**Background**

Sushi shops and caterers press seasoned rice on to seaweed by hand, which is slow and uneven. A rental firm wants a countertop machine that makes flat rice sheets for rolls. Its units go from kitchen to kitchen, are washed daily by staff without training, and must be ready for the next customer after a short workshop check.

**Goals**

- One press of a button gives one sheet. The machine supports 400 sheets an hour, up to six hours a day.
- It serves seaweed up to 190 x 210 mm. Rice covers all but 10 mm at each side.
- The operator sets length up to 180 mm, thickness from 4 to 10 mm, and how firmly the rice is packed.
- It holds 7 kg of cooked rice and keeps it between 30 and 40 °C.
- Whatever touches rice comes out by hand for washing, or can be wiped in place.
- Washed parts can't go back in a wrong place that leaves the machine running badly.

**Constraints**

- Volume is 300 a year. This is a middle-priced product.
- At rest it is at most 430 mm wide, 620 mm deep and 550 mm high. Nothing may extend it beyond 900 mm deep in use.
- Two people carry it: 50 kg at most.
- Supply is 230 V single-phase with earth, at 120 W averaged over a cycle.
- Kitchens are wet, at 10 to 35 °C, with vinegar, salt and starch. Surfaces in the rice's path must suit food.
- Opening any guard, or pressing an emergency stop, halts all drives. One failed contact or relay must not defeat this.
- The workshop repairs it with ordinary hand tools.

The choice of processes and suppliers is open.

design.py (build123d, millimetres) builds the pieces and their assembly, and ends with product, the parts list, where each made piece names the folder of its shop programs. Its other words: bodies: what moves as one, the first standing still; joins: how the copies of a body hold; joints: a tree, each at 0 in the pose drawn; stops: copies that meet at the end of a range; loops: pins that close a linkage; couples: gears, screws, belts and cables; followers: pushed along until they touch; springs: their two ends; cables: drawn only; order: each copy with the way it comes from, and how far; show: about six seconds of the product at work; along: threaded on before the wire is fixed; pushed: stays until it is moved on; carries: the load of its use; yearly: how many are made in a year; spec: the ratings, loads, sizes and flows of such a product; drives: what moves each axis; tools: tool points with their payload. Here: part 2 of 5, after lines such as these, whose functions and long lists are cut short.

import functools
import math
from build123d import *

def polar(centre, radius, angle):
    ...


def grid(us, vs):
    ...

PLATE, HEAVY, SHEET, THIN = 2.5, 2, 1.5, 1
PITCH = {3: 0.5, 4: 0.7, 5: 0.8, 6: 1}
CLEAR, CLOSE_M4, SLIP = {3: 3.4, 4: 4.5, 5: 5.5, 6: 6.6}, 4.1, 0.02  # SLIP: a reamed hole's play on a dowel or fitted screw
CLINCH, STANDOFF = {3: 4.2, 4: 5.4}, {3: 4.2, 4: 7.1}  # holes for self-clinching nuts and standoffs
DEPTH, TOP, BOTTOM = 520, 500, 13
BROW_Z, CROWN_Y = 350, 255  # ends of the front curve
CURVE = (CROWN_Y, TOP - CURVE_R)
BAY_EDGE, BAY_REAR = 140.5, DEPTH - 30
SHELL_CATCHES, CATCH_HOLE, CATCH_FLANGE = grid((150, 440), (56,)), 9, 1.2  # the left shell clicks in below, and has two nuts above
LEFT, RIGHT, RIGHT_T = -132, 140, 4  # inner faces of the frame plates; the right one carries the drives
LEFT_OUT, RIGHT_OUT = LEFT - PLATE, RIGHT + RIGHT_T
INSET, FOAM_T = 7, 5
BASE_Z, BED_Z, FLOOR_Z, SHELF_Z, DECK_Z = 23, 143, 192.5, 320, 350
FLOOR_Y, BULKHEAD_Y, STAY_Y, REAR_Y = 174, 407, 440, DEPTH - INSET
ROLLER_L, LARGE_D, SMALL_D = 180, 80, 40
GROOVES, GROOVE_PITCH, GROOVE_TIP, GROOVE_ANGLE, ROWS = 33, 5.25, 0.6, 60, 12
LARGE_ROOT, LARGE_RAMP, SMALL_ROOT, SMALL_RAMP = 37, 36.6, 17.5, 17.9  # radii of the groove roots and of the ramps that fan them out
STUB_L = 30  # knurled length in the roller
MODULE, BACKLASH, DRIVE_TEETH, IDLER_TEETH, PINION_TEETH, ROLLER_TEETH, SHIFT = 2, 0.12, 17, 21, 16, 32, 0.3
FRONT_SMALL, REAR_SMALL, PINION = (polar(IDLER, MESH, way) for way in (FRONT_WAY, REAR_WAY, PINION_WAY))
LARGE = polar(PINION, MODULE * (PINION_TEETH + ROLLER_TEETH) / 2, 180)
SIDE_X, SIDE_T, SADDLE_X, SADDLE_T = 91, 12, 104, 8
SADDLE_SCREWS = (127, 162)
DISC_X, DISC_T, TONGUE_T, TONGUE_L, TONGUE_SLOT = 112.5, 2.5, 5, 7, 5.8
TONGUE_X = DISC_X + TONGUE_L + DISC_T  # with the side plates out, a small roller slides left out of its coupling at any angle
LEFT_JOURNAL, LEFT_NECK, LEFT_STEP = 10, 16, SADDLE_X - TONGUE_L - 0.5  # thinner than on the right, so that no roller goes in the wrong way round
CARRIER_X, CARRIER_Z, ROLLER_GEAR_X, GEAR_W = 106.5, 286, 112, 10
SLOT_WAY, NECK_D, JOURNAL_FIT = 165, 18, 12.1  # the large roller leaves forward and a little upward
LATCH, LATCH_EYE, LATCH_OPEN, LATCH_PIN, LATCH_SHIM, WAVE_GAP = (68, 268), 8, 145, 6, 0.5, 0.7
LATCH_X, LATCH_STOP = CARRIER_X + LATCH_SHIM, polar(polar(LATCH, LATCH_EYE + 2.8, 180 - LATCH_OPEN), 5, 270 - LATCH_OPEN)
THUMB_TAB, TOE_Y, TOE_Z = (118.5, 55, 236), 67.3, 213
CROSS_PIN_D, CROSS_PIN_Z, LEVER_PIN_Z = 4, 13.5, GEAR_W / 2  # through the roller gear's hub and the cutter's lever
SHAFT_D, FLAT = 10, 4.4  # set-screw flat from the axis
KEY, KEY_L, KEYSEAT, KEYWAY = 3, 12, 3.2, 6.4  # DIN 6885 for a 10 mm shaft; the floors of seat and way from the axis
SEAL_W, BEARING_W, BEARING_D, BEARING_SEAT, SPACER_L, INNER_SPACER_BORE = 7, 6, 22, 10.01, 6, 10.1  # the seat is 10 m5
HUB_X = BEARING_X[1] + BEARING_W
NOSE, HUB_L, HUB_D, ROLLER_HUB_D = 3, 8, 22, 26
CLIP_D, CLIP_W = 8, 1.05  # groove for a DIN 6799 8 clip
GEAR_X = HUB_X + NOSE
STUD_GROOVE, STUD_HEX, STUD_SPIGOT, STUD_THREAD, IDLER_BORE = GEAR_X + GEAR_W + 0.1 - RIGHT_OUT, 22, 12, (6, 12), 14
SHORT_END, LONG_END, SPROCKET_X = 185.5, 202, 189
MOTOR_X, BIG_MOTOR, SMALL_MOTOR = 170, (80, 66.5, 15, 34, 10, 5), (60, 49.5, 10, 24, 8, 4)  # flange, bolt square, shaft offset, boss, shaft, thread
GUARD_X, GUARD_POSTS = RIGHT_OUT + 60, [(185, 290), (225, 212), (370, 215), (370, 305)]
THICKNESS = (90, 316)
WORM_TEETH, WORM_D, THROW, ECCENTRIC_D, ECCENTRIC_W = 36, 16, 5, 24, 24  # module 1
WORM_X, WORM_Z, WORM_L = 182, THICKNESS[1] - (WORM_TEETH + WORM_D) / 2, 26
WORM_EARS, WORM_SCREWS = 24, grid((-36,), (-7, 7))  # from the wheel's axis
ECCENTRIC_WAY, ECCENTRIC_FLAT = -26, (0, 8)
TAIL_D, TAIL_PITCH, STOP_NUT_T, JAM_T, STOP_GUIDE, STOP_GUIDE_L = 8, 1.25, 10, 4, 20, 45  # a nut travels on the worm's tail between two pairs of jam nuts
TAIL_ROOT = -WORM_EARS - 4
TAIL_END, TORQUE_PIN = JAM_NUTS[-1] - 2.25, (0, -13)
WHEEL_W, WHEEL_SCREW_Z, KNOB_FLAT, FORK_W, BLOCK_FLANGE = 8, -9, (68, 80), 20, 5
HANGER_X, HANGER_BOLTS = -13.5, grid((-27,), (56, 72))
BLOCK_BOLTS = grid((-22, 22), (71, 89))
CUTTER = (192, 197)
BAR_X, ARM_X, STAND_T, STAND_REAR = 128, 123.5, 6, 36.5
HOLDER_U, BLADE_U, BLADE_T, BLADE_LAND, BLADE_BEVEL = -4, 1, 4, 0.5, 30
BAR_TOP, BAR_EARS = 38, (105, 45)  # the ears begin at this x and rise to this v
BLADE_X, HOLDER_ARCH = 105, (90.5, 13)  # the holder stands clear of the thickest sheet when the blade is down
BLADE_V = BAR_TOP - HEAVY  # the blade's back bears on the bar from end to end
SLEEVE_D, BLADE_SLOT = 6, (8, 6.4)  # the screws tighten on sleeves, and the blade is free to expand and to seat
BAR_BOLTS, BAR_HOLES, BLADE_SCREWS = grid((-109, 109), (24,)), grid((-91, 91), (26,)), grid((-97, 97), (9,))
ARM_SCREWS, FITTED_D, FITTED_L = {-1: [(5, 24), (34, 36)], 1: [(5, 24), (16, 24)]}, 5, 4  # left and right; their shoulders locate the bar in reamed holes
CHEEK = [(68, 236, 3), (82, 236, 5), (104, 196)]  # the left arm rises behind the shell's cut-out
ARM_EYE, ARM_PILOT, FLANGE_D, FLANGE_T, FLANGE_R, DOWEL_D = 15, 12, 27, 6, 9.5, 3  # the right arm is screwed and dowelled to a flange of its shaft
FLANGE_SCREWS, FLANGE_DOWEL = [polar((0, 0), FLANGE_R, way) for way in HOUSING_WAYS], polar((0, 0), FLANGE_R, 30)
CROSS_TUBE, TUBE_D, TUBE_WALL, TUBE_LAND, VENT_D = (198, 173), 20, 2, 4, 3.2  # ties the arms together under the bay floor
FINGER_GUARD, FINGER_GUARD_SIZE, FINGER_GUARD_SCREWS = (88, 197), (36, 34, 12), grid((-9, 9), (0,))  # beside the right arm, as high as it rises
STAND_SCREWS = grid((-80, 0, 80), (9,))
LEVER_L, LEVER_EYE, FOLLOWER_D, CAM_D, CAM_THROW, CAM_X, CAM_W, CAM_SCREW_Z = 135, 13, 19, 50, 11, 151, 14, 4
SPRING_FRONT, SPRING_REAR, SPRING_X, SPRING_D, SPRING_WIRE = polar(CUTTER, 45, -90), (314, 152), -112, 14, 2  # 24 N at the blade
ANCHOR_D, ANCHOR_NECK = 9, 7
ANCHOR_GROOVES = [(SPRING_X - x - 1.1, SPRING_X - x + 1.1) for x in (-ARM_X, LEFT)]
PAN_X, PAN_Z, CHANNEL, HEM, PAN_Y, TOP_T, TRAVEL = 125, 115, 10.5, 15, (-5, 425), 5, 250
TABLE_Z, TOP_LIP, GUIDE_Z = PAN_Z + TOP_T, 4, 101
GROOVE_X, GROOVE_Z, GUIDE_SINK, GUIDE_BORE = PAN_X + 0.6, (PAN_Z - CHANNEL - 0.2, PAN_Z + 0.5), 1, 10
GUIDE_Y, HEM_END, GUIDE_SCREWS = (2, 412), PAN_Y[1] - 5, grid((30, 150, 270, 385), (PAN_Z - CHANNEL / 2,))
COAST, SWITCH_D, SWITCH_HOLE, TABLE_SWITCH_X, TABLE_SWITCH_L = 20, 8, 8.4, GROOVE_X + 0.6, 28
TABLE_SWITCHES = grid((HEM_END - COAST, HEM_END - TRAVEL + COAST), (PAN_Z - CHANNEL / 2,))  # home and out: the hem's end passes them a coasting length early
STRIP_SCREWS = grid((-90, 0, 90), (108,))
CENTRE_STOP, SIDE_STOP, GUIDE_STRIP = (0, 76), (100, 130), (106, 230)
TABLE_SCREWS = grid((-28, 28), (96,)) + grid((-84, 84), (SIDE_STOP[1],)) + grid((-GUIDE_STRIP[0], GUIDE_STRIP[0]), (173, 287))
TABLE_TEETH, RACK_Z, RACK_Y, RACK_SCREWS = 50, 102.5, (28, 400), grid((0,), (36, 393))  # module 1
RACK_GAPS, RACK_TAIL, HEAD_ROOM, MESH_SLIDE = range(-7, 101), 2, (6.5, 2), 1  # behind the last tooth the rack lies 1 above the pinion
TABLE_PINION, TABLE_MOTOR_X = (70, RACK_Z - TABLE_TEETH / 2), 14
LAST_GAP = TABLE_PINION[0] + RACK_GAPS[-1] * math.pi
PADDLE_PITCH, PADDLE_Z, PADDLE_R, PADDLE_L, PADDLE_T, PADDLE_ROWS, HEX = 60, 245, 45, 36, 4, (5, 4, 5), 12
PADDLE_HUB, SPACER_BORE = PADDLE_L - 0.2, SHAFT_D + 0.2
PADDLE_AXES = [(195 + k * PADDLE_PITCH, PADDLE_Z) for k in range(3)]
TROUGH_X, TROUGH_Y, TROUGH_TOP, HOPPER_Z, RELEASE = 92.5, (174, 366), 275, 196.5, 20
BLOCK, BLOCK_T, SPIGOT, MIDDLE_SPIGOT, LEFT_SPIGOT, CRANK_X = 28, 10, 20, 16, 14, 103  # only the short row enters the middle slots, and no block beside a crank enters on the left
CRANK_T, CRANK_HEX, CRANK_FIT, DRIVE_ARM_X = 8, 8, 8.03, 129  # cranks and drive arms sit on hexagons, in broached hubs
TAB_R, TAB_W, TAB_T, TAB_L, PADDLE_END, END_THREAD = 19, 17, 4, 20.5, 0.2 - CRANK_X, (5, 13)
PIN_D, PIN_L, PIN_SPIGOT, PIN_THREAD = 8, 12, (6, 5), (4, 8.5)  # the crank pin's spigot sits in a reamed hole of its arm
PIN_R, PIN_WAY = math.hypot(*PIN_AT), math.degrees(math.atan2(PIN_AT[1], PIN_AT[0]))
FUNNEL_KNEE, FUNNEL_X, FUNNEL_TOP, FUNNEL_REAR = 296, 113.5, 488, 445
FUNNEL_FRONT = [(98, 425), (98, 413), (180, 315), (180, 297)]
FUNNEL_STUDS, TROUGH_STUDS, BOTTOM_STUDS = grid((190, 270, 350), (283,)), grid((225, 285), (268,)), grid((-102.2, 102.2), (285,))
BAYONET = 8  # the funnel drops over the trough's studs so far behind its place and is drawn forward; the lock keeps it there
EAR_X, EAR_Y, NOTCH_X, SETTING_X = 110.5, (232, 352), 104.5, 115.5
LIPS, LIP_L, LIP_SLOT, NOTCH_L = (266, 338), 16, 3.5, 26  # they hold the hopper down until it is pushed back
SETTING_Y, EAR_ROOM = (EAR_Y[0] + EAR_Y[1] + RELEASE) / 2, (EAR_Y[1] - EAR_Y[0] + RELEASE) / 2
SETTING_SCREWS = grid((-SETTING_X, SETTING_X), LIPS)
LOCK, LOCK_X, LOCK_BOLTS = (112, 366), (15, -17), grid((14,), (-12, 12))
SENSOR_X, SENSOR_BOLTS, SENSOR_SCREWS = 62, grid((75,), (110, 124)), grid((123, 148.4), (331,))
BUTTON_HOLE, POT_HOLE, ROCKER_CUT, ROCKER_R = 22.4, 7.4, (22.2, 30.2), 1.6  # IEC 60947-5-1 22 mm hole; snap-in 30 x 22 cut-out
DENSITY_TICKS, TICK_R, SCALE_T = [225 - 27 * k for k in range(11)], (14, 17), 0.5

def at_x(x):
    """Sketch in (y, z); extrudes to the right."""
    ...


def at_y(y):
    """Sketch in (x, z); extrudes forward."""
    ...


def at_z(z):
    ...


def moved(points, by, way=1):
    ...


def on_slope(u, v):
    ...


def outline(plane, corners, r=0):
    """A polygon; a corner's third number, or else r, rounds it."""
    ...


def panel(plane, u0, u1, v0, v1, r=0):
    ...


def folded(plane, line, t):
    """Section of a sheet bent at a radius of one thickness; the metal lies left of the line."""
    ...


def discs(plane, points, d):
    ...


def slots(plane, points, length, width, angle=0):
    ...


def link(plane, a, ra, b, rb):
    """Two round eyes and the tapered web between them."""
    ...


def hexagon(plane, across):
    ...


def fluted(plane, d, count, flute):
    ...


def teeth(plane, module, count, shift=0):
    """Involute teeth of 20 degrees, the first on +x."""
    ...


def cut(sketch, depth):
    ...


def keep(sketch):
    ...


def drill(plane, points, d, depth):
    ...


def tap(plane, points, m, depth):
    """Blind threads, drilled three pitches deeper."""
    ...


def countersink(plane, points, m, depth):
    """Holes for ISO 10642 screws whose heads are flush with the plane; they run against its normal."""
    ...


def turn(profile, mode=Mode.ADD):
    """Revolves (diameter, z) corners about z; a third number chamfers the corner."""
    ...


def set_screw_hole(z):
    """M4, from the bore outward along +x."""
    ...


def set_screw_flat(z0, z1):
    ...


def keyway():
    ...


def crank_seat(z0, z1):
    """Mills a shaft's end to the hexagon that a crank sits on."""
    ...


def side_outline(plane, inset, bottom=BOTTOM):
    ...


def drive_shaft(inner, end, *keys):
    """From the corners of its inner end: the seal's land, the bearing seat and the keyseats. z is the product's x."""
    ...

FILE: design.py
def make_cutter_shaft():
    start, face, pilot = ARM_X + 0.2, ARM_X + PLATE, ARM_PILOT - 0.03
    with BuildPart() as shaft:  # its flange passes through the frame plate's hole
        drive_shaft([(0, start), (pilot, start, 0.4), (pilot, face), (FLANGE_D, face, 0.3), (FLANGE_D, face + FLANGE_T, 0.3), (12, face + FLANGE_T)], GEAR_X + GEAR_W + 2)
        drill(at_z(face), FLANGE_SCREWS, 4, FLANGE_T)
        drill(at_z(face), [FLANGE_DOWEL], DOWEL_D, FLANGE_T)
        cross_pin_hole(GEAR_X + LEVER_PIN_Z)
    return shaft.part


def wheel_body(module, count, shift, bore, hub):
    """Teeth from z = 0, and behind them a hub."""
    extrude(teeth(Plane.XY, module, count, shift), amount=GEAR_W)
    turn([(0, GEAR_W), (hub, GEAR_W), (hub, GEAR_W + HUB_L, 0.5), (0, GEAR_W + HUB_L)])
    drill(at_z(-10), [(0, 0)], bore, 40)


def wheel(module, count, shift, bore):
    wheel_body(module, count, shift, bore, HUB_D)
    set_screw_hole(GEAR_W + HUB_L / 2)


def cross_pin_hole(z):
    drill(at_x(-ROLLER_HUB_D / 2), [(0, z)], CROSS_PIN_D, ROLLER_HUB_D)


def make_drive_gear():
    with BuildPart() as gear:  # its nose bears on the inner ring
        extrude(discs(Plane.XY, [(0, 0)], 12.5), amount=-NOSE)
        wheel(MODULE, DRIVE_TEETH, 0, SHAFT_D + 0.02)
        keyway()
    return gear.part


def make_idler_gear():
    with BuildPart() as gear:  # runs on a sintered bush
        extrude(teeth(Plane.XY, MODULE, IDLER_TEETH), amount=GEAR_W)
        drill(Plane.XY, [(0, 0)], IDLER_BORE, GEAR_W)
    return gear.part


def make_idler_stud():
    seat, d, low, high = STUD_GROOVE - GEAR_W - 0.2, SHAFT_D - 0.04, STUD_GROOVE, STUD_GROOVE + CLIP_W
    spigot, tip = STUD_SPIGOT - 0.03, 0.3 - RIGHT_T
    with BuildPart() as stud:  # its spigot lies in a reamed hole of the plate
        extrude(hexagon(Plane.XY, STUD_HEX), amount=seat - 8)
        turn([(0, tip), (spigot, tip, 0.4), (spigot, 1), (16, 1), (16, seat, 1.2), (d, seat), (d, low), (CLIP_D, low), (CLIP_D, high), (d, high), (d, low + 3, 0.5), (0, low + 3)])
        tap(at_z(tip), [(0, 0)], *STUD_THREAD)
    return stud.part


def make_pinion():
    with BuildPart() as gear:
        extrude(discs(Plane.XY, [(0, 0)], 16), amount=CARRIER_X + 1.2 - (ROLLER_GEAR_X + 0.5))
        wheel(MODULE, PINION_TEETH, SHIFT, SHAFT_D)
        keyway()
    return gear.part


def make_roller_gear():
    with BuildPart() as gear:
        wheel_body(MODULE, ROLLER_TEETH, -SHIFT, SHAFT_D + 0.02, ROLLER_HUB_D)
        cross_pin_hole(CROSS_PIN_Z)
    return gear.part


def make_table_pinion():
    with BuildPart() as gear:
        wheel(1, TABLE_TEETH, 0, SMALL_MOTOR[4] + 0.02)
    return gear.part


# ---------------------------------------------------------------- rollers
def groove_places():
    return [(k - (GROOVES - 1) / 2) * GROOVE_PITCH for k in range(GROOVES)]


def roller(d, root, ramp):
    """Ring grooves, fanned out by twelve ramps, and a seat for a stub in each end."""
    half, mouth = ROLLER_L / 2, GROOVE_TIP / 2 + (d / 2 - root) * math.tan(math.radians(GROOVE_ANGLE / 2))
    rings = [p for z in groove_places() for p in ((d, z - mouth), (2 * root, z - GROOVE_TIP / 2), (2 * root, z + GROOVE_TIP / 2), (d, z + mouth))]
    with BuildPart() as body:
        turn([(0, -half), (d, -half)] + rings + [(d, half), (0, half)])
        with BuildSketch(at_z(-half - 1)):
            with PolarLocations(ramp, ROWS):
                Rectangle(d / 2 - ramp + 0.5, math.sqrt(d * d / 4 - ramp * ramp) + 0.3, align=(Align.MIN, Align.MIN))
        extrude(amount=ROLLER_L + 2, mode=Mode.SUBTRACT)
        for side in (-1, 1):
            drill(at_z(side * half), [(0, 0)], SHAFT_D, -side * (STUB_L + 3))
    return body.part


def make_large_roller():
    return roller(LARGE_D, LARGE_ROOT, LARGE_RAMP)


def make_small_roller():
    return roller(SMALL_D, SMALL_ROOT, SMALL_RAMP)


def stub(outer):
    """A journal whose knurled end is pressed into a roller; z = 0 is the roller's middle."""
    half = ROLLER_L / 2
    # The knurl's crests stand about 0.2 proud and bite into the plastic; the seat is drawn plain
    turn([(0, half - STUB_L), (SHAFT_D + 0.06, half - STUB_L, 1), (SHAFT_D + 0.06, half), (12, half)] + outer)


def make_large_stub():
    with BuildPart() as journal:
        stub([(12, ROLLER_GEAR_X - 1.5), (18, ROLLER_GEAR_X - 1.5, 0.3), (18, ROLLER_GEAR_X + 1, 0.5), (0, ROLLER_GEAR_X + 1)])
    return journal.part


def make_gear_stub():
    end = ROLLER_GEAR_X + GEAR_W + HUB_L
    with BuildPart() as journal:
        stub([(12, ROLLER_GEAR_X, 0.3), (SHAFT_D, ROLLER_GEAR_X), (SHAFT_D, end, 0.5), (0, end)])
        cross_pin_hole(ROLLER_GEAR_X + CROSS_PIN_Z)
    return journal.part


def make_small_stub():
    with BuildPart() as journal:
        stub([(12, LEFT_STEP), (LEFT_JOURNAL, LEFT_STEP), (LEFT_JOURNAL, DISC_X), (18, DISC_X, 0.3), (18, DISC_X + DISC_T, 0.5), (0, DISC_X + DISC_T)])
    return journal.part


def make_tongue_stub():
    end = TONGUE_X + TONGUE_L
    with BuildPart() as journal:
        stub([(12, TONGUE_X - DISC_T), (18, TONGUE_X - DISC_T, 0.3), (18, end, 0.5), (0, end)])
        for side in (-1, 1):
            cut(panel(at_z(TONGUE_X), -10, 10, side * TONGUE_T / 2, side * 10), TONGUE_L)
    return journal.part


def roller_bush(neck):
    start, collar, end = ROLLER_L / 2 + 0.3, CARRIER_X - PLATE - 0.2, ROLLER_GEAR_X - 1.8
    with BuildPart() as bush:
        turn([(JOURNAL_FIT, start), (26, start, 0.5), (26, collar, 0.5), (neck, collar), (neck, end, 0.5), (JOURNAL_FIT, end)])
    return bush.part


def make_roller_bush():
    return roller_bush(NECK_D)


def make_left_roller_bush():
    return roller_bush(LEFT_NECK)


def saddle(slot):
    with BuildPart() as body:
        extrude(outline(at_x(0), [(93, BED_Z), (FLOOR_Y - 4, BED_Z), (FLOOR_Y - 4, 181, 3), (133, 181, 3), (120, 171, 6), (93, 171, 3)]), amount=SADDLE_T)
        cut(slots(at_x(0), moved([FRONT_SMALL, REAR_SMALL], (0, 14)), 28 + slot, slot, 90), SADDLE_T)
        tap(at_z(BED_Z), grid((SADDLE_T / 2,), SADDLE_SCREWS), 4, 11)
    return body.part


def make_saddle():
    return saddle(JOURNAL_FIT)


def make_left_saddle():
    return saddle(LEFT_JOURNAL + 0.1)


def make_side_plate():
    rear = TROUGH_Y[0] - 0.4  # it closes on the trough's wall
    corners = [(92, BED_Z), (rear, BED_Z, 3), (rear, 300, 4), (136, 300, 4), (136, 276, 4), (119, 262, 4), (119, 214, 6), (72, 214, 4),
               (*on_slope(21, 0.4), 1), (*on_slope(44, 0.4), 4.5)]
    with BuildPart() as plate:
        extrude(outline(at_x(0), corners), amount=SIDE_T)
        cut(slots(at_x(0), moved([FRONT_SMALL, REAR_SMALL], (0, -25)), 50 + 12.4, 12.4, 90), SIDE_T)
    return plate.part


# ---------------------------------------------------------------- carrier and thickness setting
def make_carrier():
    z, mouth, lug = CARRIER_Z, polar(LARGE, 25, SLOT_WAY), LATCH[0] - LATCH_EYE
    arm = [(68, z + 5), (68, LATCH[1] + 9, 1.5), (lug, LATCH[1] + 7, 5), (lug, LATCH[1] - 7, 5), (68, LATCH[1] - 13, 3), (68, 209, 4), (110, 209, 8),
           (PINION[0] + 13, 221, 10), (PINION[0] + 13, 242, 10), (116, 274, 4), (116, z + 5)]
    with BuildPart() as carrier:
        extrude(folded(at_y(160), [(CARRIER_X, 200), (CARRIER_X, z), (-CARRIER_X, z), (-CARRIER_X, 200)], PLATE), amount=110)
        keep(outline(at_x(0), arm))
        extrude(folded(at_x(-100), [(70, z), (58, z), (49, z + 9)], PLATE), amount=200)  # the lip
        for side, neck in ((-1, LEFT_NECK), (1, NECK_D)):
            cut(slots(at_x(0), [mouth], 50 + neck + 0.2, neck + 0.2, SLOT_WAY), side * CARRIER_X)
        for at, d in ((PINION, 12), (LATCH, CLOSE_M4), (LATCH_STOP, 3)):
            drill(at_x(-CARRIER_X), [at], d, 2 * CARRIER_X)
        drill(at_z(z), BLOCK_BOLTS, CLINCH[4], -PLATE)
    return carrier.part


def latch(neck):
    """A strut from its pivot to the roller's bush. Its foot is an arc about the pivot, so the roller can't push it open; a ramp ahead of the arc draws the roller home."""
    reach, way, front = math.dist(LATCH, LARGE) - neck / 2 - 0.1, toward(LATCH, LARGE), LATCH[0] - LATCH_EYE
    heel, ball, nose = polar(LATCH, reach, way - 7), polar(LATCH, reach, way + 5), polar(LATCH, reach - 2.5, way + 16)
    tab_x, tab_y, tab_z = THUMB_TAB
    with BuildPart() as lever:
        with BuildSketch(at_x(LATCH_X)) as side:
            with BuildLine():
                ThreePointArc(heel, polar(LATCH, reach, way), ball)
                Polyline(ball, nose, polar(LATCH, LATCH_EYE, 40))
                ThreePointArc(*[polar(LATCH, LATCH_EYE, angle) for angle in (40, 90, 180)])
                Polyline((front, LATCH[1]), (front, tab_z - 3), (TOE_Y + 3.5, TOE_Z + 13), (TOE_Y + 3.5, TOE_Z), (78, TOE_Z), (81, TOE_Z + 3), (81, TOE_Z + 17), heel)
            make_face()
            for corner, r in ((nose, 3), (heel, 1.5), ((78, TOE_Z), 3), ((81, TOE_Z + 3), 3), ((81, TOE_Z + 17), 3)):
                fillet(side.vertices().sort_by_distance((*corner, 0))[0], r)
        extrude(amount=HEAVY)
        extrude(folded(at_z(tab_z), [(LATCH_X, front + 4), (LATCH_X, tab_y), (tab_x, tab_y)], HEAVY), amount=14)  # thumb tab
        extrude(folded(at_z(TOE_Z), [(LATCH_X, TOE_Y + 8), (LATCH_X, TOE_Y), (100, TOE_Y)], HEAVY), amount=9)  # the toe shuts on the carrier's front edge
        drill(at_x(LATCH_X), [LATCH], LATCH_PIN + 0.1, HEAVY)
    return lever.part


def make_right_latch():
    return latch(NECK_D)


def make_left_latch():
    with BuildPart() as lever:
        add(mirror(latch(LEFT_NECK), Plane.YZ, mode=Mode.PRIVATE))
    return lever.part


def pivot(length, seat):
    with BuildPart() as post:
        turn([(0, 0), (16, 0, 0.3), (16, seat, 0.3), (SHAFT_D - 0.04, seat), (SHAFT_D - 0.04, length, 1), (0, length)])
        tap(Plane.XY, [(0, 0)], 4, 6.5)
    return post.part


def make_carrier_pivot():
    return pivot(-LEFT - CARRIER_X + PLATE + 1, -LEFT - CARRIER_X - 1.2)


def make_cutter_pivot():
    return pivot(10.5, -LEFT - ARM_X - PLATE - 1.2)


def fork():
    mid = polar(THICKNESS, THROW, ECCENTRIC_WAY)[1]
    return panel(at_x(-FORK_W / 2), 65.5, 120, mid - ECCENTRIC_D / 2 - 0.05, mid + ECCENTRIC_D / 2 + 0.05, 6)


def make_lift_block():
    with BuildPart() as block:
        extrude(panel(at_z(CARRIER_Z), -28, 28, 60, 108, 3), amount=BLOCK_FLANGE)
        extrude(panel(at_z(CARRIER_Z), -FORK_W / 2, FORK_W / 2, 60, 108, 3), amount=48)
        cut(fork(), FORK_W)  # the eccentric turns in it
        drill(at_z(CARRIER_Z), BLOCK_BOLTS, CLEAR[4], BLOCK_FLANGE)
    return block.part


def make_thickness_shaft():
    start, collar = HANGER_X - 6, ECCENTRIC_W / 2
    with BuildPart() as shaft:
        drive_shaft([(0, start), (SHAFT_D - 0.04, start, 0.5), (SHAFT_D - 0.04, collar), (12, collar, 0.3)], SHORT_END)
        set_screw_flat(*ECCENTRIC_FLAT)
        set_screw_flat(GEAR_X, SHORT_END)
    return shaft.part


def make_eccentric():
    half = ECCENTRIC_W / 2
    with BuildPart() as disc:  # about its own middle; the shaft passes at -x
        turn([(0, -half), (ECCENTRIC_D, -half, 0.5), (ECCENTRIC_D, half, 0.5), (0, half)])
        drill(at_z(-half), [(-THROW, 0)], SHAFT_D, ECCENTRIC_W)
        drill(at_x(-THROW), [(0, sum(ECCENTRIC_FLAT) / 2)], 4, ECCENTRIC_D)
    return disc.part


def make_hanger():
    under = DECK_Z - HEAVY
    with BuildPart() as hanger:
        extrude(folded(at_y(80), [(HANGER_X, 330), (HANGER_X, under), (-36, under)], PLATE), amount=32)
        extrude(outline(at_x(HANGER_X), [(70, 330), (80, 304, 8), (103, 304, 10), (103, 330, 8), (80, 338), (70, 338)]), amount=-PLATE)
        drill(at_z(under), HANGER_BOLTS, CLINCH[4], -PLATE)
        drill(at_x(HANGER_X), [THICKNESS], 12, -PLATE)
    return hanger.part


WORM_LEAD = math.pi
WORM_HELIX = -math.degrees(math.atan(1 / WORM_D))  # left hand: clockwise thickens
WORM_GAP = WORM_LEAD / 2 + BACKLASH - 2.5 * math.tan(math.radians(20))  # width at the thread's root
WORM_PHASE = ((-90 - ECCENTRIC_WAY) * WORM_TEETH / 360 + 0.25) % 1 * WORM_LEAD
WORM_PROFILE = [(0, TAIL_END), (TAIL_D, TAIL_END, 0.7), (TAIL_D, TAIL_ROOT), (SHAFT_D - 0.04, TAIL_ROOT, 0.5), (SHAFT_D - 0.04, 1.1 - WORM_EARS), (13, 1.1 - WORM_EARS), (13, -WORM_L / 2),
                (WORM_D + 2, -WORM_L / 2, 1), (WORM_D + 2, WORM_L / 2, 1), (13, WORM_L / 2), (13, WORM_EARS - 1.1), (SHAFT_D - 0.04, WORM_EARS - 1.1),
                (SHAFT_D - 0.04, KNOB_FLAT[1], 0.5), (0, KNOB_FLAT[1])]


def make_worm_blank():
    with BuildPart() as blank:
        turn(WORM_PROFILE)
    return blank.part


def make_worm():
    root, tip = WORM_D / 2 - 1.25, WORM_D / 2 + 1.2
    flare = (tip - root) * math.tan(math.radians(20))
    gap = outline(Plane.XZ, [(root, -WORM_GAP / 2), (tip, -WORM_GAP / 2 - flare), (tip, WORM_GAP / 2 + flare), (root, WORM_GAP / 2)])
    groove = sweep(gap, Helix(WORM_LEAD, WORM_LEAD, WORM_D / 2, lefthand=True), is_frenet=True)
    with BuildPart() as worm:  # z runs forward from the wheel's axis to the knob
        add(make_worm_blank())
        for k in range(-6, 5):
            add(groove.moved(Pos(0, 0, WORM_PHASE + k * WORM_LEAD)), mode=Mode.SUBTRACT)
        set_screw_flat(*KNOB_FLAT)
    return worm.part


def make_worm_wheel():
    width = WHEEL_W
    twist = math.degrees(width * math.tan(math.radians(WORM_HELIX)) / (WORM_TEETH / 2))
    with BuildPart() as gear:  # z = 0 is the worm's plane
        rim = teeth(at_z(-width / 2).rotated((0, 0, -twist / 2)), 1, WORM_TEETH)
        add(Solid.extrude_linear_with_rotation(rim.face(), (0, 0, -width / 2), (0, 0, width), twist))
        turn([(0, HUB_X - WORM_X), (13, HUB_X - WORM_X), (13, GEAR_X - WORM_X), (HUB_D, GEAR_X - WORM_X, 0.5), (HUB_D, -width / 2), (0, -width / 2)])
        drill(at_z(-20), [(0, 0)], SHAFT_D, 40)
        set_screw_hole(WHEEL_SCREW_Z)
    return gear.part


def make_worm_bracket():
    reach = WORM_X - RIGHT_OUT
    with BuildPart() as bracket:  # stands on z = 0
        extrude(folded(at_y(13), [(-WORM_EARS - 19, 0), (-WORM_EARS, 0), (-WORM_EARS, reach + 12)], PLATE), amount=26)
        keep(outline(at_x(0), [(-13, -1), (13, -1), (13, reach + 12, 8), (-13, reach + 12, 8)]))
        drill(Plane.XY, WORM_SCREWS, CLEAR[4], PLATE)
        drill(at_x(-WORM_EARS), [(0, reach)], 12, -PLATE)
        drill(at_x(-WORM_EARS), [(0, reach - STOP_GUIDE)], CLEAR[4], -PLATE)
    return bracket.part


def make_stop_nut():
    eye = (-STOP_GUIDE, 0)
    with BuildPart() as block:
        extrude(link(Plane.XY, (0, 0), 9, eye, 7.5), amount=STOP_NUT_T)
        drill(Plane.XY, [(0, 0)], TAIL_D, STOP_NUT_T)
        drill(Plane.XY, [eye], PIN_D + 0.3, STOP_NUT_T)
    return block.part


def make_stop_guide():
    with BuildPart() as pin:  # keeps the stop nut from turning
        turn([(0, 0), (PIN_D, 0, 0.3), (PIN_D, STOP_GUIDE_L, 1), (0, STOP_GUIDE_L)])
        tap(Plane.XY, [(0, 0)], 4, 7)
    return pin.part


# ---------------------------------------------------------------- cutter: bar, holder, blade and stand plate are drawn in (x, u, v)
def make_stand_plate():
    with BuildPart() as plate:
        extrude(outline(at_x(-110), [(-11.5, 0), (-11.5, -STAND_T), (STAND_REAR - 5, -STAND_T), (STAND_REAR, -1), (STAND_REAR, 0)]), amount=220)
        countersink(Plane.XY, STAND_SCREWS, 4, STAND_T)
    return plate.part

def make_cutter_bar():
    reach, (x, v) = BAR_X - 2 * HEAVY, BAR_EARS
    with BuildPart() as bar:
        extrude(folded(at_x(-reach), [(16, v), (16, BAR_TOP), (-6, BAR_TOP), (-6, 14)], HEAVY), amount=2 * reach)
        cut(outline(at_y(14), [(-x, 30), (x, 30), (x, v - 4), (x + 5, v + 1), (-x - 5, v + 1), (-x, v - 4)]), -5)
        extrude(folded(at_z(16), [(-BAR_X, 22), (-BAR_X, -6), (BAR_X, -6), (BAR_X, 22)], HEAVY), amount=16)
        extrude(outline(at_x(-BAR_X), [(22, 16), (45, 35, 7), (34, 47, 7), (14, 32)]), amount=HEAVY)  # the left flange reaches up the arm's cheek
        cut(panel(at_z(BAR_TOP), -80, 80, 9, 30, 4), -HEAVY)
        drill(at_y(-6), BAR_BOLTS, CLEAR[5], -HEAVY)
        drill(at_y(-6), BAR_HOLES, 9, -HEAVY)
        for side, points in ARM_SCREWS.items():
            drill(at_x(side * BAR_X), points, FITTED_D + SLIP, -side * HEAVY)
    return bar.part


def make_blade_holder():
    t, (x, v) = BLADE_U - HOLDER_U, HOLDER_ARCH
    with BuildPart() as holder:
        extrude(outline(at_y(BLADE_U), [(-119, 3), (-x, 3), (-x, v, 1), (x, v, 1), (x, 3), (119, 3), (119, 32), (-119, 32)], 2), amount=t)
        drill(at_y(BLADE_U), BAR_BOLTS, 5, t)
        countersink(at_y(HOLDER_U), BLADE_SCREWS, 4, t)
    return holder.part


def make_blade():
    heel = 0.05 + (BLADE_T - BLADE_LAND) / math.tan(math.radians(BLADE_BEVEL))
    with BuildPart() as blade:
        extrude(outline(at_x(-BLADE_X), [(0, 0.05), (BLADE_LAND, 0.05), (BLADE_T, heel), (BLADE_T, BLADE_V), (0, BLADE_V)]), amount=2 * BLADE_X)
        cut(slots(at_y(0), BLADE_SCREWS, *BLADE_SLOT), -BLADE_T)
    return blade.part


def cutter_arm():
    """From the bar to the pivot's eye, and down from there to the cross tube."""
    belly = 189.5
    corners = [(*on_slope(0.5, 17), 2), (*on_slope(22, 17), 8), (130, belly, 20), (CUTTER[0], belly), (CUTTER[0], CUTTER[1] + ARM_EYE - 3), (150, 206),
               (*on_slope(22, 31), 8), (*on_slope(0.5, 31), 2)]
    extrude(outline(at_x(0), corners), amount=PLATE)
    extrude(link(at_x(0), CUTTER, ARM_EYE, CROSS_TUBE, TUBE_D / 2 + TUBE_LAND), amount=PLATE)
    fillet(edges().filter_by(Axis.X).sort_by_distance((0, CUTTER[0] - ARM_EYE, belly))[0], 6)


def arm_holes(side):
    """Reamed in line, after both arms are welded to the cross tube."""
    drill(at_x(0), [CUTTER], ARM_PILOT, PLATE)
    drill(at_x(0), [on_slope(*p) for p in ARM_SCREWS[side]], FITTED_D + SLIP, PLATE)


def make_right_arm():
    with BuildPart() as arm:
        cutter_arm()
        arm_holes(1)
        drill(at_x(0), moved(FLANGE_SCREWS, CUTTER), CLEAR[4], PLATE)
        drill(at_x(0), moved([FLANGE_DOWEL], CUTTER), DOWEL_D + SLIP, PLATE)
    return arm.part


def make_left_arm():
    with BuildPart() as arm:
        cutter_arm()
        extrude(outline(at_x(0), [on_slope(19, 24), (*on_slope(19, BAR_EARS[1]), 3), *CHEEK]), amount=PLATE)
        extrude(link(at_x(0), CROSS_TUBE, TUBE_D / 2 + TUBE_LAND - 1, SPRING_FRONT, 7), amount=PLATE)  # tail for the spring
        arm_holes(-1)
        drill(at_x(0), [SPRING_FRONT], CLEAR[4], PLATE)
        drill(at_x(0), [CROSS_TUBE], VENT_D, PLATE)  # vents the tube while it is welded
    return arm.part


def make_cross_tube():
    bore = TUBE_D - 2 * TUBE_WALL
    with BuildPart() as tube:  # takes the spring's torque to the right arm, and the lift to the left one
        turn([(bore, -ARM_X), (TUBE_D, -ARM_X), (TUBE_D, ARM_X), (bore, ARM_X)])
    return tube.part


def make_finger_guard():
    long, high, t = FINGER_GUARD_SIZE
    with BuildPart() as guard:  # fills the way in between the rising arm and the roller gear's hub
        extrude(panel(Plane.XY, -long / 2, long / 2, -high / 2, high / 2, 4), amount=t)
        countersink(at_z(t), FINGER_GUARD_SCREWS, 4, t)
    return guard.part


def make_cutter_lever():
    eye = (0, -LEVER_L)
    with BuildPart() as lever:
        extrude(link(Plane.XY, (0, 0), LEVER_EYE, eye, 8), amount=GEAR_W)
        extrude(discs(Plane.XY, [(0, 0)], 13), amount=-NOSE)
        extrude(discs(Plane.XY, [eye], 15), amount=-NOSE)
        drill(at_z(-NOSE), [(0, 0)], SHAFT_D + 0.02, NOSE + GEAR_W)
        drill(at_z(-NOSE), [eye], 8.02, NOSE + GEAR_W)
        cross_pin_hole(LEVER_PIN_Z)
    return lever.part


def make_cam():
    with BuildPart() as cam:  # about its own middle; the motor's shaft passes at +x
        turn([(0, 0), (CAM_D, 0, 0.5), (CAM_D, CAM_W, 0.5), (0, CAM_W)])
        drill(Plane.XY, [(CAM_THROW, 0)], SMALL_MOTOR[4] + 0.02, CAM_W)
        drill(at_x(CAM_THROW), [(0, CAM_SCREW_Z)], 4, CAM_D / 2)
    return cam.part


SPRING_ENDS = (SPRING_FRONT[0] - ANCHOR_NECK / 2, SPRING_REAR[0] + ANCHOR_NECK / 2)  # the hooks bear on the far sides of the necks
SPRING_L = SPRING_ENDS[1] - SPRING_ENDS[0]


def make_cutter_spring():
    with BuildPart() as spring:  # hooked at both ends
        turn([(SPRING_D - 2 * SPRING_WIRE, 0), (SPRING_D, 0), (SPRING_D, SPRING_L), (SPRING_D - 2 * SPRING_WIRE, SPRING_L)])
    return spring.part


def make_spring_anchor():
    grooves = [p for low, high in ANCHOR_GROOVES for p in ((ANCHOR_D, low), (ANCHOR_NECK, low), (ANCHOR_NECK, high), (ANCHOR_D, high))]
    with BuildPart() as post:  # one groove serves on the arm, the other on the frame plate
        turn([(0, 0), (ANCHOR_D, 0, 0.3)] + grooves + [(ANCHOR_D, 24, 0.5), (0, 24)])
        tap(Plane.XY, [(0, 0)], 4, 7)
    return post.part


# ---------------------------------------------------------------- table
def make_table_pan():
    middle, (front, rear) = [(0, PAN_Z - CHANNEL / 2)], PAN_Y
    with BuildPart() as pan:  # both sides are open hems, which run in the guides
        extrude(slots(at_y(HEM_END), middle, 2 * PAN_X, CHANNEL), amount=HEM_END)
        cut(slots(at_y(rear), middle, 2 * (PAN_X - SHEET), CHANNEL - 2 * SHEET), rear)
        cut(panel(at_y(rear), HEM - PAN_X, PAN_X - HEM, 0, middle[0][1]), rear)
        extrude(folded(at_x(-100), [(10, PAN_Z), (front, PAN_Z), (front, 102)], SHEET), amount=200)
        extrude(folded(at_x(-100), [(rear - 15, PAN_Z - SHEET), (rear, PAN_Z - SHEET), (rear, 127)], SHEET), amount=200)
        drill(at_y(front), STRIP_SCREWS, CLINCH[3], -SHEET)
        drill(at_z(PAN_Z), TABLE_SCREWS, CLINCH[3], -SHEET)
        drill(at_z(PAN_Z), RACK_SCREWS, CLEAR[3], -SHEET)
    return pan.part


def make_table_top():
    with BuildPart() as top:
        extrude(panel(at_z(PAN_Z), -121, 121, -2, 305, 4), amount=TOP_T)
        drill(at_z(PAN_Z), TABLE_SCREWS, CLEAR[3], TOP_T)
        drill(at_z(PAN_Z), RACK_SCREWS[:1], *HEAD_ROOM)  # clears a screw's head
    return top.part


def make_table_strip():
    face, top = PAN_Y[0] - PLATE, TABLE_Z + 0.2 + PLATE
    with BuildPart() as strip:
        extrude(folded(at_x(-100), [(5, top), (face, top), (face, 101.5)], PLATE), amount=200)
        keep(outline(at_y(0), [(-100, 101.5, 3), (100, 101.5, 3), (100, 130), (-100, 130)]))
        countersink(at_y(face), STRIP_SCREWS, 3, PLATE)
    return strip.part


def make_centre_stop():
    with BuildPart() as stop:
        extrude(folded(at_x(-40), [(0, 12), (0, 0), (30, 0)], SHEET), amount=80)
        cut(panel(at_z(0), -24, 24, -5, 5), 15)
        keep(outline(at_y(0), [(-40, -1), (40, -1), (40, 12, 6), (24, 12, 6), (24, 2), (-24, 2), (-24, 12, 6), (-40, 12, 6)]))
        drill(Plane.XY, moved(TABLE_SCREWS[:2], (0, -CENTRE_STOP[1])), CLEAR[3], SHEET)
    return stop.part


def make_side_stop():
    with BuildPart() as stop:
        extrude(folded(at_y(8), [(-25, 0), (0, 0), (0, 11)], SHEET), amount=16)
        keep(outline(at_x(0), [(-8, -1), (8, -1), (8, 11, 4), (-8, 11, 4)]))
        cut(slots(Plane.XY, [(-14.5, 0)], 10, CLEAR[3]), SHEET)
    return stop.part


def make_guide_strip():
    with BuildPart() as strip:
        extrude(panel(Plane.XY, -7, 7, -65, 65, 5), amount=SHEET)
        cut(slots(Plane.XY, [(0, 0)], 120, CLEAR[3], 90), SHEET)
    return strip.part


def table_guide(side, wall, sink=0):
    (low, high), lip = GROOVE_Z, GROOVE_X - TOP_LIP
    section = [(wall, GUIDE_Z), (116, GUIDE_Z), (116, low), (GROOVE_X, low), (GROOVE_X, high), (lip, high), (lip, 122), (wall, 122)]
    floor, screws = Plane((side * GROOVE_X, 0, 0), x_dir=(0, -side, 0), z_dir=(-side, 0, 0)), [(-side * y, z) for y, z in GUIDE_SCREWS]
    with BuildPart() as guide:
        extrude(outline(at_y(GUIDE_Y[1]), [(side * x, z) for x, z in section]), amount=GUIDE_Y[1] - GUIDE_Y[0])
        countersink(floor.offset(-sink), screws, 4, wall - GROOVE_X)
        if sink:
            drill(floor, screws, GUIDE_BORE, -sink)
        if side > 0:
            drill(at_x(GROOVE_X), TABLE_SWITCHES, SWITCH_HOLE, wall - GROOVE_X)
    return guide.part


def make_left_guide():
    return table_guide(-1, -LEFT, GUIDE_SINK)


def make_right_guide():
    return table_guide(1, RIGHT)


def make_rack():
    flank, tip = math.tan(math.radians(20)), RACK_Z - 1
    half = math.pi / 4 + BACKLASH / 2
    with BuildPart() as rack:
        extrude(panel(at_x(-6), *RACK_Y, tip, PAN_Z - SHEET), amount=12)
        with BuildSketch(at_x(-6)):
            with Locations(*[(TABLE_PINION[0] + k * math.pi, RACK_Z) for k in RACK_GAPS]):
                Polygon((-half - flank, -1), (half + flank, -1), (half - 1.25 * flank, 1.25), (1.25 * flank - half, 1.25), align=None)
        extrude(amount=12, mode=Mode.SUBTRACT)
        cut(panel(at_x(-6), LAST_GAP, RACK_Y[1], tip, RACK_Z + RACK_TAIL), 12)
        drill(at_z(tip), RACK_SCREWS, 3, 12)
    return rack.part


# ---------------------------------------------------------------- hopper
def ear_notches():
    """Where the lips of the setting blocks pass when the hopper is pushed back and lifted."""
    (front, rear), reach = (y - RELEASE for y in LIPS), NOTCH_L / 2
    for side in (-1, 1):
        for y0, y1 in ((EAR_Y[0] - 5, front + reach), (rear - reach, rear + reach)):
            corners = [(NOTCH_X, y0, 1), (EAR_X - 2, y0), (EAR_X + 1, y0 - 3), (EAR_X + 1, y1 + 3), (EAR_X - 2, y1), (NOTCH_X, y1, 1)]
            extrude(outline(at_z(HOPPER_Z), [(side * c[0], *c[1:]) for c in corners[::side]]), amount=2 * SHEET, mode=Mode.SUBTRACT)


def trough_half(spigots):
    foot, (front, rear), side = HOPPER_Z + SHEET, TROUGH_Y, at_x(TROUGH_X)
    with BuildPart() as half:  # the U is too deep for the brake, so it is welded in the middle of its back
        extrude(folded(at_z(foot), [(TROUGH_X, front), (TROUGH_X, rear), (0.05, rear)], SHEET), amount=TROUGH_TOP - foot)
        cut(panel(side, EAR_Y[0] + 2, EAR_Y[1] - 2, foot, foot + 5), -SHEET)
        extrude(folded(at_y(EAR_Y[1] - 4), [(TROUGH_X - SHEET, foot + 10), (TROUGH_X - SHEET, foot), (EAR_X, foot)], SHEET), amount=EAR_Y[1] - EAR_Y[0] - 8)
        for (y, z), wide in zip(PADDLE_AXES, spigots):
            cut(panel(side, y - wide / 2 - 0.1, y + wide / 2 + 0.1, z - SPIGOT / 2, TROUGH_TOP + 5, 2), -SHEET)
        drill(at_z(foot), BOTTOM_STUDS[1:], CLEAR[4], SHEET)
        ear_notches()
    return half.part


def make_right_trough_half():
    return trough_half((SPIGOT, MIDDLE_SPIGOT, SPIGOT))


def make_left_trough_half():
    with BuildPart() as half:
        add(mirror(trough_half((LEFT_SPIGOT,) * 3), Plane.YZ, mode=Mode.PRIVATE))
    return half.part


def make_bottom_plate():
    half = [(90.5, 157, 3), (90.5, TROUGH_Y[0] + 0.5), (94, TROUGH_Y[0] + 0.5), (94, EAR_Y[0], 3), (EAR_X, EAR_Y[0]), (EAR_X, EAR_Y[1], 5), (94, EAR_Y[1], 3), (94, TROUGH_Y[1] + 2, 3)]
    with BuildPart() as plate:
        extrude(outline(at_z(HOPPER_Z), half + [(-c[0], *c[1:]) for c in half[::-1]]), amount=SHEET)
        ear_notches()
    return plate.part


POCKET_X, LIP_X = EAR_X + 0.3 - SETTING_X, NOTCH_X + 0.5 - SETTING_X


def setting_pocket():
    lips = [c for y in LIPS for c in moved([(POCKET_X, -LIP_L / 2), (LIP_X, -LIP_L / 2), (LIP_X, LIP_L / 2), (POCKET_X, LIP_L / 2)], (0, y - SETTING_Y))]
    return outline(at_z(HOPPER_Z - FLOOR_Z), [(-27, -EAR_ROOM), (POCKET_X, -EAR_ROOM), *lips, (POCKET_X, EAR_ROOM), (-27, EAR_ROOM)], 2.1)


def make_setting_block():
    with BuildPart() as block:  # the bottom plate's ear slides between the ends of its pocket and under its lips
        extrude(panel(Plane.XY, -15.5, 5, -EAR_ROOM - 10, EAR_ROOM + 10, 3), amount=12)
        cut(setting_pocket(), 12)
        cut(panel(at_z(HOPPER_Z - FLOOR_Z), -27, POCKET_X, 10 - EAR_ROOM, EAR_ROOM - 10), LIP_SLOT)
        drill(Plane.XY, moved(SETTING_SCREWS[2:], (-SETTING_X, -SETTING_Y)), 4, 12)
    return block.part


def funnel_room(gap):
    """Front view of the room between the funnel's sides."""
    half = [(TROUGH_X - THIN - gap, TROUGH_TOP), (TROUGH_X - THIN - gap, FUNNEL_KNEE), (FUNNEL_X - THIN - gap, FUNNEL_TOP)]
    return outline(at_y(0), half + [(-x, z) for x, z in half[::-1]])


def make_right_funnel_side():
    reach = FUNNEL_TOP - CURVE[1]
    lip = (FUNNEL_FRONT[0][0] - THIN, CURVE[1] + math.sqrt(reach ** 2 - (CROWN_Y - FUNNEL_FRONT[0][0] + THIN) ** 2))
    with BuildPart() as side:
        extrude(folded(at_y(FUNNEL_REAR + 5), [(TROUGH_X, TROUGH_TOP), (TROUGH_X, FUNNEL_KNEE), (FUNNEL_X, FUNNEL_TOP)], THIN), amount=360)
        with BuildSketch(at_x(0)):
            with BuildLine():
                Polyline(lip, (lip[0], FUNNEL_FRONT[1][1] - 1), (TROUGH_Y[0], 318.5), (TROUGH_Y[0], TROUGH_TOP), (TROUGH_Y[1] + 1, TROUGH_TOP), (FUNNEL_REAR + 1, FUNNEL_TOP - 1), (CROWN_Y, FUNNEL_TOP - 1))
                RadiusArc(lip, (CROWN_Y, FUNNEL_TOP - 1), reach)
            make_face()
        extrude(amount=FUNNEL_X + 1, mode=Mode.INTERSECT)
    return side.part


def make_left_funnel_side():
    with BuildPart() as side:
        add(mirror(make_right_funnel_side(), Plane.YZ, mode=Mode.PRIVATE))
    return side.part


def make_funnel_front():
    with BuildPart() as front:
        extrude(folded(at_x(-FUNNEL_X), FUNNEL_FRONT, SHEET), amount=2 * FUNNEL_X)
        keep(funnel_room(0.1))
    return front.part


def make_funnel_rear():
    with BuildPart() as rear:
        extrude(folded(at_x(-FUNNEL_X), [(FUNNEL_REAR + 12, FUNNEL_TOP - 2), (FUNNEL_REAR - 2, FUNNEL_TOP - 2), (TROUGH_Y[1] - SHEET, TROUGH_TOP + 0.6)], THIN), amount=2 * FUNNEL_X)
        keep(funnel_room(0.1))
    return rear.part


def make_handle():
    (y0, z0), (y1, z1) = FUNNEL_FRONT[1:3]
    low, high = DECK_Z + 6, z0 - 2
    with BuildPart() as handle:  # the lock's pin enters its web
        extrude(folded(at_z(low), [(-15, 80), (3, 80), (3, y1)], HEAVY), amount=high - low)
        keep(outline(at_x(0), [(70, low), (y0 + (y1 - y0) * (z0 - low) / (z0 - z1), low), (y0 + (y1 - y0) * (z0 - high) / (z0 - z1), high), (70, high)]))
        keep(outline(at_y(0), [(-15, low, 5), (10, low), (10, high), (-15, high, 5)]))
        cut(slots(at_x(3), [LOCK], 9, 7, 90), -HEAVY)
    return handle.part


def make_side_strip():
    low, r = PADDLE_Z + BLOCK / 2 + 0.2, CLEAR[4] / 2
    with BuildPart() as strip:  # its lower edge keeps the bearing blocks down, and bayonet slots hook it under the trough's studs
        extrude(panel(at_x(0), TROUGH_Y[0] + 2, TROUGH_Y[1] - 4, low, 290, 3), amount=SHEET)
        drill(at_x(0), FUNNEL_STUDS, CLEAR[4], SHEET)
        for y, z in TROUGH_STUDS:
            cut(slots(at_x(0), [(y - BAYONET / 2, z)], BAYONET + 2 * r, 2 * r), SHEET)
            cut(outline(at_x(0), [(y - BAYONET + side * half, at) for side, half, at in ((-1, r, z), (-1, r + 1.5, low), (1, r + 1.5, low), (1, r, z))]), SHEET)
    return strip.part


def bearing_block(wide):
    with BuildPart() as block:
        extrude(panel(Plane.XY, -BLOCK / 2, BLOCK / 2, -BLOCK / 2, BLOCK / 2, 3), amount=BLOCK_T)
        extrude(panel(Plane.XY, -wide / 2, wide / 2, -SPIGOT / 2, SPIGOT / 2, 3), amount=-SHEET)
        drill(at_z(-SHEET), [(0, 0)], SHAFT_D + 0.1, BLOCK_T + SHEET)
    return block.part


def make_bearing_block():
    return bearing_block(SPIGOT)


def make_middle_bearing_block():
    return bearing_block(MIDDLE_SPIGOT)


def make_left_bearing_block():
    return bearing_block(LEFT_SPIGOT)


def row_shaft(count):
    """Its hexagon is as long as its own row of paddles."""
    half, end = count * PADDLE_L / 2, CRANK_X + CRANK_T - 0.2
    with BuildPart() as shaft:  # a thumb screw closes its left end, so the row strips without tools; running tightens it
        extrude(hexagon(at_z(-half), HEX), amount=2 * half)
        turn([(0, PADDLE_END), (SHAFT_D, PADDLE_END, 0.3), (SHAFT_D, end, 1), (0, end)])
        crank_seat(CRANK_X, end)
        tap(at_z(end), [(0, 0)], END_THREAD[0], -END_THREAD[1])
        tap(at_z(PADDLE_END), [(0, 0)], *END_THREAD)
    return shaft.part


def make_paddle_shaft():
    return row_shaft(PADDLE_ROWS[0])


def make_middle_paddle_shaft():
    return row_shaft(PADDLE_ROWS[1])


def make_paddle():
    arm = [(8, -7.5), (PADDLE_R, -3, 2), (PADDLE_R, 3, 2), (8, 7.5)]
    star = [(*polar(polar((0, 0), c[0], way), c[1], way + 90), *c[2:]) for way in (45, 135, 225, 315) for c in arm]
    with BuildPart() as paddle:
        for side in (-1, 1):
            extrude(outline(Plane.XY, star), amount=side * PADDLE_T / 2, taper=1.5)
            turn([(0, 0), (19, 0), (18.2, side * PADDLE_HUB / 2), (0, side * PADDLE_HUB / 2)])
        for side in (-1, 1):
            extrude(hexagon(Plane.XY, HEX + 0.2), amount=side * PADDLE_HUB / 2, taper=-0.5, mode=Mode.SUBTRACT)
    return paddle.part


def make_paddle_spacer():
    with BuildPart() as spacer:  # passes over the middle shaft's journals, but over no hexagon
        turn([(SPACER_BORE, 0), (18, 0, 0.3), (18, PADDLE_L / 2, 0.3), (SPACER_BORE, PADDLE_L / 2)])
    return spacer.part


def make_paddle_crank():
    half = TAB_W / 2
    with BuildPart() as crank:  # its tab meets the body's crank pin
        extrude(discs(Plane.XY, [(0, 0)], TAB_W), amount=CRANK_T)
        extrude(panel(Plane.XY, 0, TAB_R, -half, half), amount=CRANK_T)
        extrude(panel(Plane.XY, TAB_R - TAB_T, TAB_R, -half, half), amount=TAB_L)
        cut(hexagon(Plane.XY, CRANK_FIT), CRANK_T)
    return crank.part


def make_drive_arm():
    with BuildPart() as arm:
        extrude(link(Plane.XY, (0, 0), 10, (PIN_R, 0), 8), amount=CRANK_T)
        cut(hexagon(Plane.XY, CRANK_FIT), CRANK_T)
        drill(Plane.XY, [(PIN_R, 0)], PIN_SPIGOT[0] + SLIP, CRANK_T)
        countersink(at_z(CRANK_T), [(PIN_R, 0)], PIN_THREAD[0], CRANK_T)
    return arm.part


def make_crank_pin():
    d, long = PIN_SPIGOT
    with BuildPart() as pin:
        turn([(0, -long), (d, -long, 0.3), (d, 0), (PIN_D, 0), (PIN_D, PIN_L, 1), (0, PIN_L)])
        tap(at_z(-long), [(0, 0)], *PIN_THREAD)
    return pin.part


def make_lock_bracket():
    height = LOCK[1] - DECK_Z
    with BuildPart() as bracket:
        extrude(folded(at_y(18), [(0, height + 13), (0, 0), (22, 0)], HEAVY), amount=36)
        keep(outline(at_x(0), [(-18, -1), (18, -1), (18, 10), (12, height + 13, 11), (-12, height + 13, 11), (-18, 10)]))
        drill(Plane.XY, LOCK_BOLTS, CLEAR[4], HEAVY)
        drill(at_x(0), [(0, height)], 12.3, HEAVY)
    return bracket.part


def make_hopper_guide():
    with BuildPart() as guide:
        extrude(panel(Plane.XY, -11, 11, -11, 11, 3), amount=12)
        countersink(at_z(12), [(0, 0)], 4, 12)
    return guide.part


def make_sensor_bracket():
    under = DECK_Z - HEAVY
    with BuildPart() as bracket:
        extrude(folded(at_y(131), [(84, under), (SENSOR_X, under), (SENSOR_X, 330)], HEAVY), amount=28)
        extrude(outline(at_x(SENSOR_X), [(117, 322, 3), (155, 322, 3), (155, 338, 3), (117, 338)]), amount=HEAVY)
        drill(at_z(under), SENSOR_BOLTS, CLINCH[4], -HEAVY)
        drill(at_x(SENSOR_X), SENSOR_SCREWS, CLINCH[3], HEAVY)
    return bracket.part


def make_density_scale():
    with BuildPart() as scale_plate:
        extrude(panel(Plane.XY, -34, 30, -19, 20, 4), amount=SCALE_T)
        drill(Plane.XY, [(0, 0)], POT_HOLE, SCALE_T)
        for way in DENSITY_TICKS:
            cut(slots(at_z(SCALE_T), [polar((0, 0), sum(TICK_R) / 2, way)], TICK_R[1] - TICK_R[0] + 0.3, 0.3, way), -0.2)
    return scale_plate.part


# ---------------------------------------------------------------- standard parts
BUTTON_HEAD, PAN_HEAD, NUT = {3: (5.7, 1.65), 4: (7.6, 2.2), 5: (9.5, 2.75), 6: (10.5, 3.3)}, {3: (5.6, 2.4)}, {3: (5.5, 2.4), 4: (7, 3.2), 5: (8, 4.7), 6: (10, 5.2), 8: (13, 6.8)}


def shank(m, length, top=0):
    turn([(0, -length), (m, -length, PITCH[m] / 2), (m, top), (0, top)])


def cross_recess(top, m):
    for way in (0, 90):
        cut(slots(at_z(top), [(0, 0)], m, 0.22 * m, way), -0.4 * m)


@functools.cache
def button_screw(m, length, pan=False):
    d, high = (PAN_HEAD if pan else BUTTON_HEAD)[m]
    with BuildPart() as screw:
        shank(m, length)
        revolve(outline(Plane.XZ, [(0, 0), (d / 2, 0), (d / 2, high, high * 0.8), (0, high)]), Axis.Z)
        if pan:
            cross_recess(high, m)
        else:
            cut(hexagon(at_z(high), 0.6 * m), -0.6 * high)
    return screw.part


def pan_screw(m, length):
    return button_screw(m, length, True)


@functools.cache
def cap_screw(m, length):
    d = {3: 5.5, 5: 8.5, 6: 10}[m]
    with BuildPart() as screw:
        shank(m, length)
        turn([(0, 0), (d, 0), (d, m, 0.3), (0, m)])
        cut(hexagon(at_z(m), 0.8 * m), -m / 2)
    return screw.part


@functools.cache
def flat_screw(m, length, cross=False):
    with BuildPart() as screw:
        turn([(0, -length), (m, -length, PITCH[m] / 2), (m, -0.62 * m), (2.24 * m, 0), (0, 0)])
        if cross:
            cross_recess(0, m)
        else:
            cut(hexagon(Plane.XY, 0.6 * m), -m / 2)
    return screw.part


@functools.cache
def flange_bolt(m, length):
    with BuildPart() as bolt:
        shank(m, length)
        turn([(0, 0), (2.25 * m, 0), (2.25 * m, 1, 0.3), (0, 1)])
        extrude(hexagon(at_z(1), NUT[m][0]), amount=0.75 * m)
    return bolt.part


@functools.cache
def hexagon_bolt(m, length):
    with BuildPart() as bolt:
        shank(m, length)
        extrude(hexagon(Plane.XY, NUT[m][0]), amount=0.7 * m)
    return bolt.part


@functools.cache
def shoulder_screw(d, shoulder, length, head):
    with BuildPart() as screw:  # M4, with a low head
        turn([(0, -length), (4, -length, 0.3), (4, 0), (d, 0), (d, shoulder), (head, shoulder), (head, shoulder + 1.6, 0.4), (0, shoulder + 1.6)])
        cut(hexagon(at_z(shoulder + 1.6), 3), -2)
    return screw.part


@functools.cache
def dowel(d, length):
    with BuildPart() as pin:
        turn([(0, 0), (d, 0, d / 10), (d, length, d / 10), (0, length)])
    return pin.part


@functools.cache
def set_screw(length):
    with BuildPart() as screw:
        shank(4, length)
        cut(hexagon(Plane.XY, 2), -2)
    return screw.part


@functools.cache
def nut(m, across=None, high=None):
    with BuildPart() as body:
        extrude(hexagon(Plane.XY, across or NUT[m][0]), amount=high or NUT[m][1])
        drill(Plane.XY, [(0, 0)], m, 10)
    return body.part


@functools.cache
def dome_nut(m):
    across, high = NUT[m]
    with BuildPart() as body:
        extrude(hexagon(Plane.XY, across), amount=high)
        revolve(outline(Plane.XZ, [(0, high), (0.47 * across, high), (0.47 * across, 2 * m, 0.45 * across), (0, 2 * m)]), Axis.Z)
        drill(Plane.XY, [(0, 0)], m, 1.2 * m)
    return body.part


@functools.cache
def ring(bore, d, high):
    with BuildPart() as body:
        turn([(bore, 0), (d, 0), (d, high), (bore, high)])
    return body.part


@functools.cache
def rod(d, length):
    with BuildPart() as body:
        turn([(0, 0), (d, 0), (d, length, 0.3), (0, length)])
    return body.part


@functools.cache
def lock_nut():
    with BuildPart() as body:
        extrude(hexagon(Plane.XY, NUT[4][0]), amount=NUT[4][1])
        turn([(0, 0), (6.6, 0), (6.6, 5, 0.5), (0, 5)])
        drill(Plane.XY, [(0, 0)], 4, 5)
    return body.part


def make_key():
    with BuildPart() as key:  # lies on +x of its shaft
        extrude(slots(at_x(KEYSEAT), [(0, 0)], KEY_L, KEY, 90), amount=KEY)
    return key.part


def make_thumb_screw():
    with BuildPart() as screw:
        shank(5, 10)
        extrude(fluted(Plane.XY, 20, 30, 1.2), amount=4)
    return screw.part


def make_thumb_nut():
    with BuildPart() as body:
        turn([(4, 0), (8, 0), (8, 5.2), (16, 5.2), (16, 9.2), (4, 9.2)])
    return body.part


def make_e_clip():
    with BuildPart() as clip:
        turn([(8, 0), (16, 0), (16, 1), (8, 1)])
        cut(outline(Plane.XY, [(0, -3.5), (3, -3.5), (9, -5.5), (9, 5.5), (3, 3.5), (0, 3.5)]), 1)
    return clip.part


def make_follower_stud():
    with BuildPart() as stud:
        turn([(0, -20), (8, -20, 0.6), (8, 0), (15, 0), (15, 0.55), (10, 0.55), (10, 11.65), (15, 11.65), (15, 12.2), (0, 12.2)])
        cut(hexagon(at_z(12.2), 4), -4)
    return stud.part


def make_pivot_bush():
    with BuildPart() as bush:
        turn([(10.02, -PLATE), (12, -PLATE, 0.3), (12, 0), (16, 0), (16, 1), (10.02, 1)])
    return bush.part


def make_shaft_seal():
    with BuildPart() as seal:
        turn([(15, 0), (BEARING_D, 0), (BEARING_D, SEAL_W, 0.4), (20, SEAL_W), (20, 1.5), (16.5, 1.5), (16, 6), (13.5, 6), (12, 4.8), (12, 4.2)])
    return seal.part


@functools.cache
def clinch_nut(m):
    d, high = {3: (6.3, 1.5), 4: (7.9, 2)}[m]
    with BuildPart() as body:
        turn([(m, -0.9), (CLINCH[m], -0.9), (CLINCH[m], 0), (d, 0), (d, high), (m, high)])
    return body.part


def make_guard_post():
    length = GUARD_X - RIGHT_OUT
    with BuildPart() as post:
        extrude(hexagon(Plane.XY, NUT[4][0]), amount=length)
        drill(Plane.XY, [(0, 0)], 4, 10)
        drill(at_z(length), [(0, 0)], 4, -10)
    return post.part


def make_wall_seal():
    with BuildPart() as strip:  # keeps water from the electrics; the shell squeezes it to 3.6
        extrude(side_outline(at_x(RIGHT), INSET - FOAM_T), amount=RIGHT_T)
        cut(side_outline(at_x(RIGHT), INSET), RIGHT_T)
        keep(panel(at_x(0), -5, BAY_REAR, 40, TOP))
    return strip.part


def make_bonding_stud():
    with BuildPart() as stud:
        turn([(0, -2.7), (20, -2.7), (20, 0), (4, 0), (4, 7, 0.3), (0, 7)])  # 0.1 is left for the adhesive
    return stud.part


def make_ball_stud():
    with BuildPart() as stud:
        turn([(0, -2.7), (20, -2.7), (20, -CATCH_FLANGE), (4, -CATCH_FLANGE), (4, 4), (5.4, 4, 0.6), (5.4, 8.5, 1.6), (0, 8.5)])
    return stud.part


def make_shell_catch():
    with BuildPart() as socket:
        turn([(4, -CATCH_FLANGE), (13, -CATCH_FLANGE), (13, 0), (CATCH_HOLE, 0), (CATCH_HOLE, PLATE), (11, PLATE), (11, 4, 0.8), (4, 4)])
    return socket.part


def make_foot():
    with BuildPart() as foot:
        turn([(0, -BASE_Z), (26, -BASE_Z, 2), (32, 0), (6, 0), (6, 10, 0.5), (0, 10)])
    return foot.part
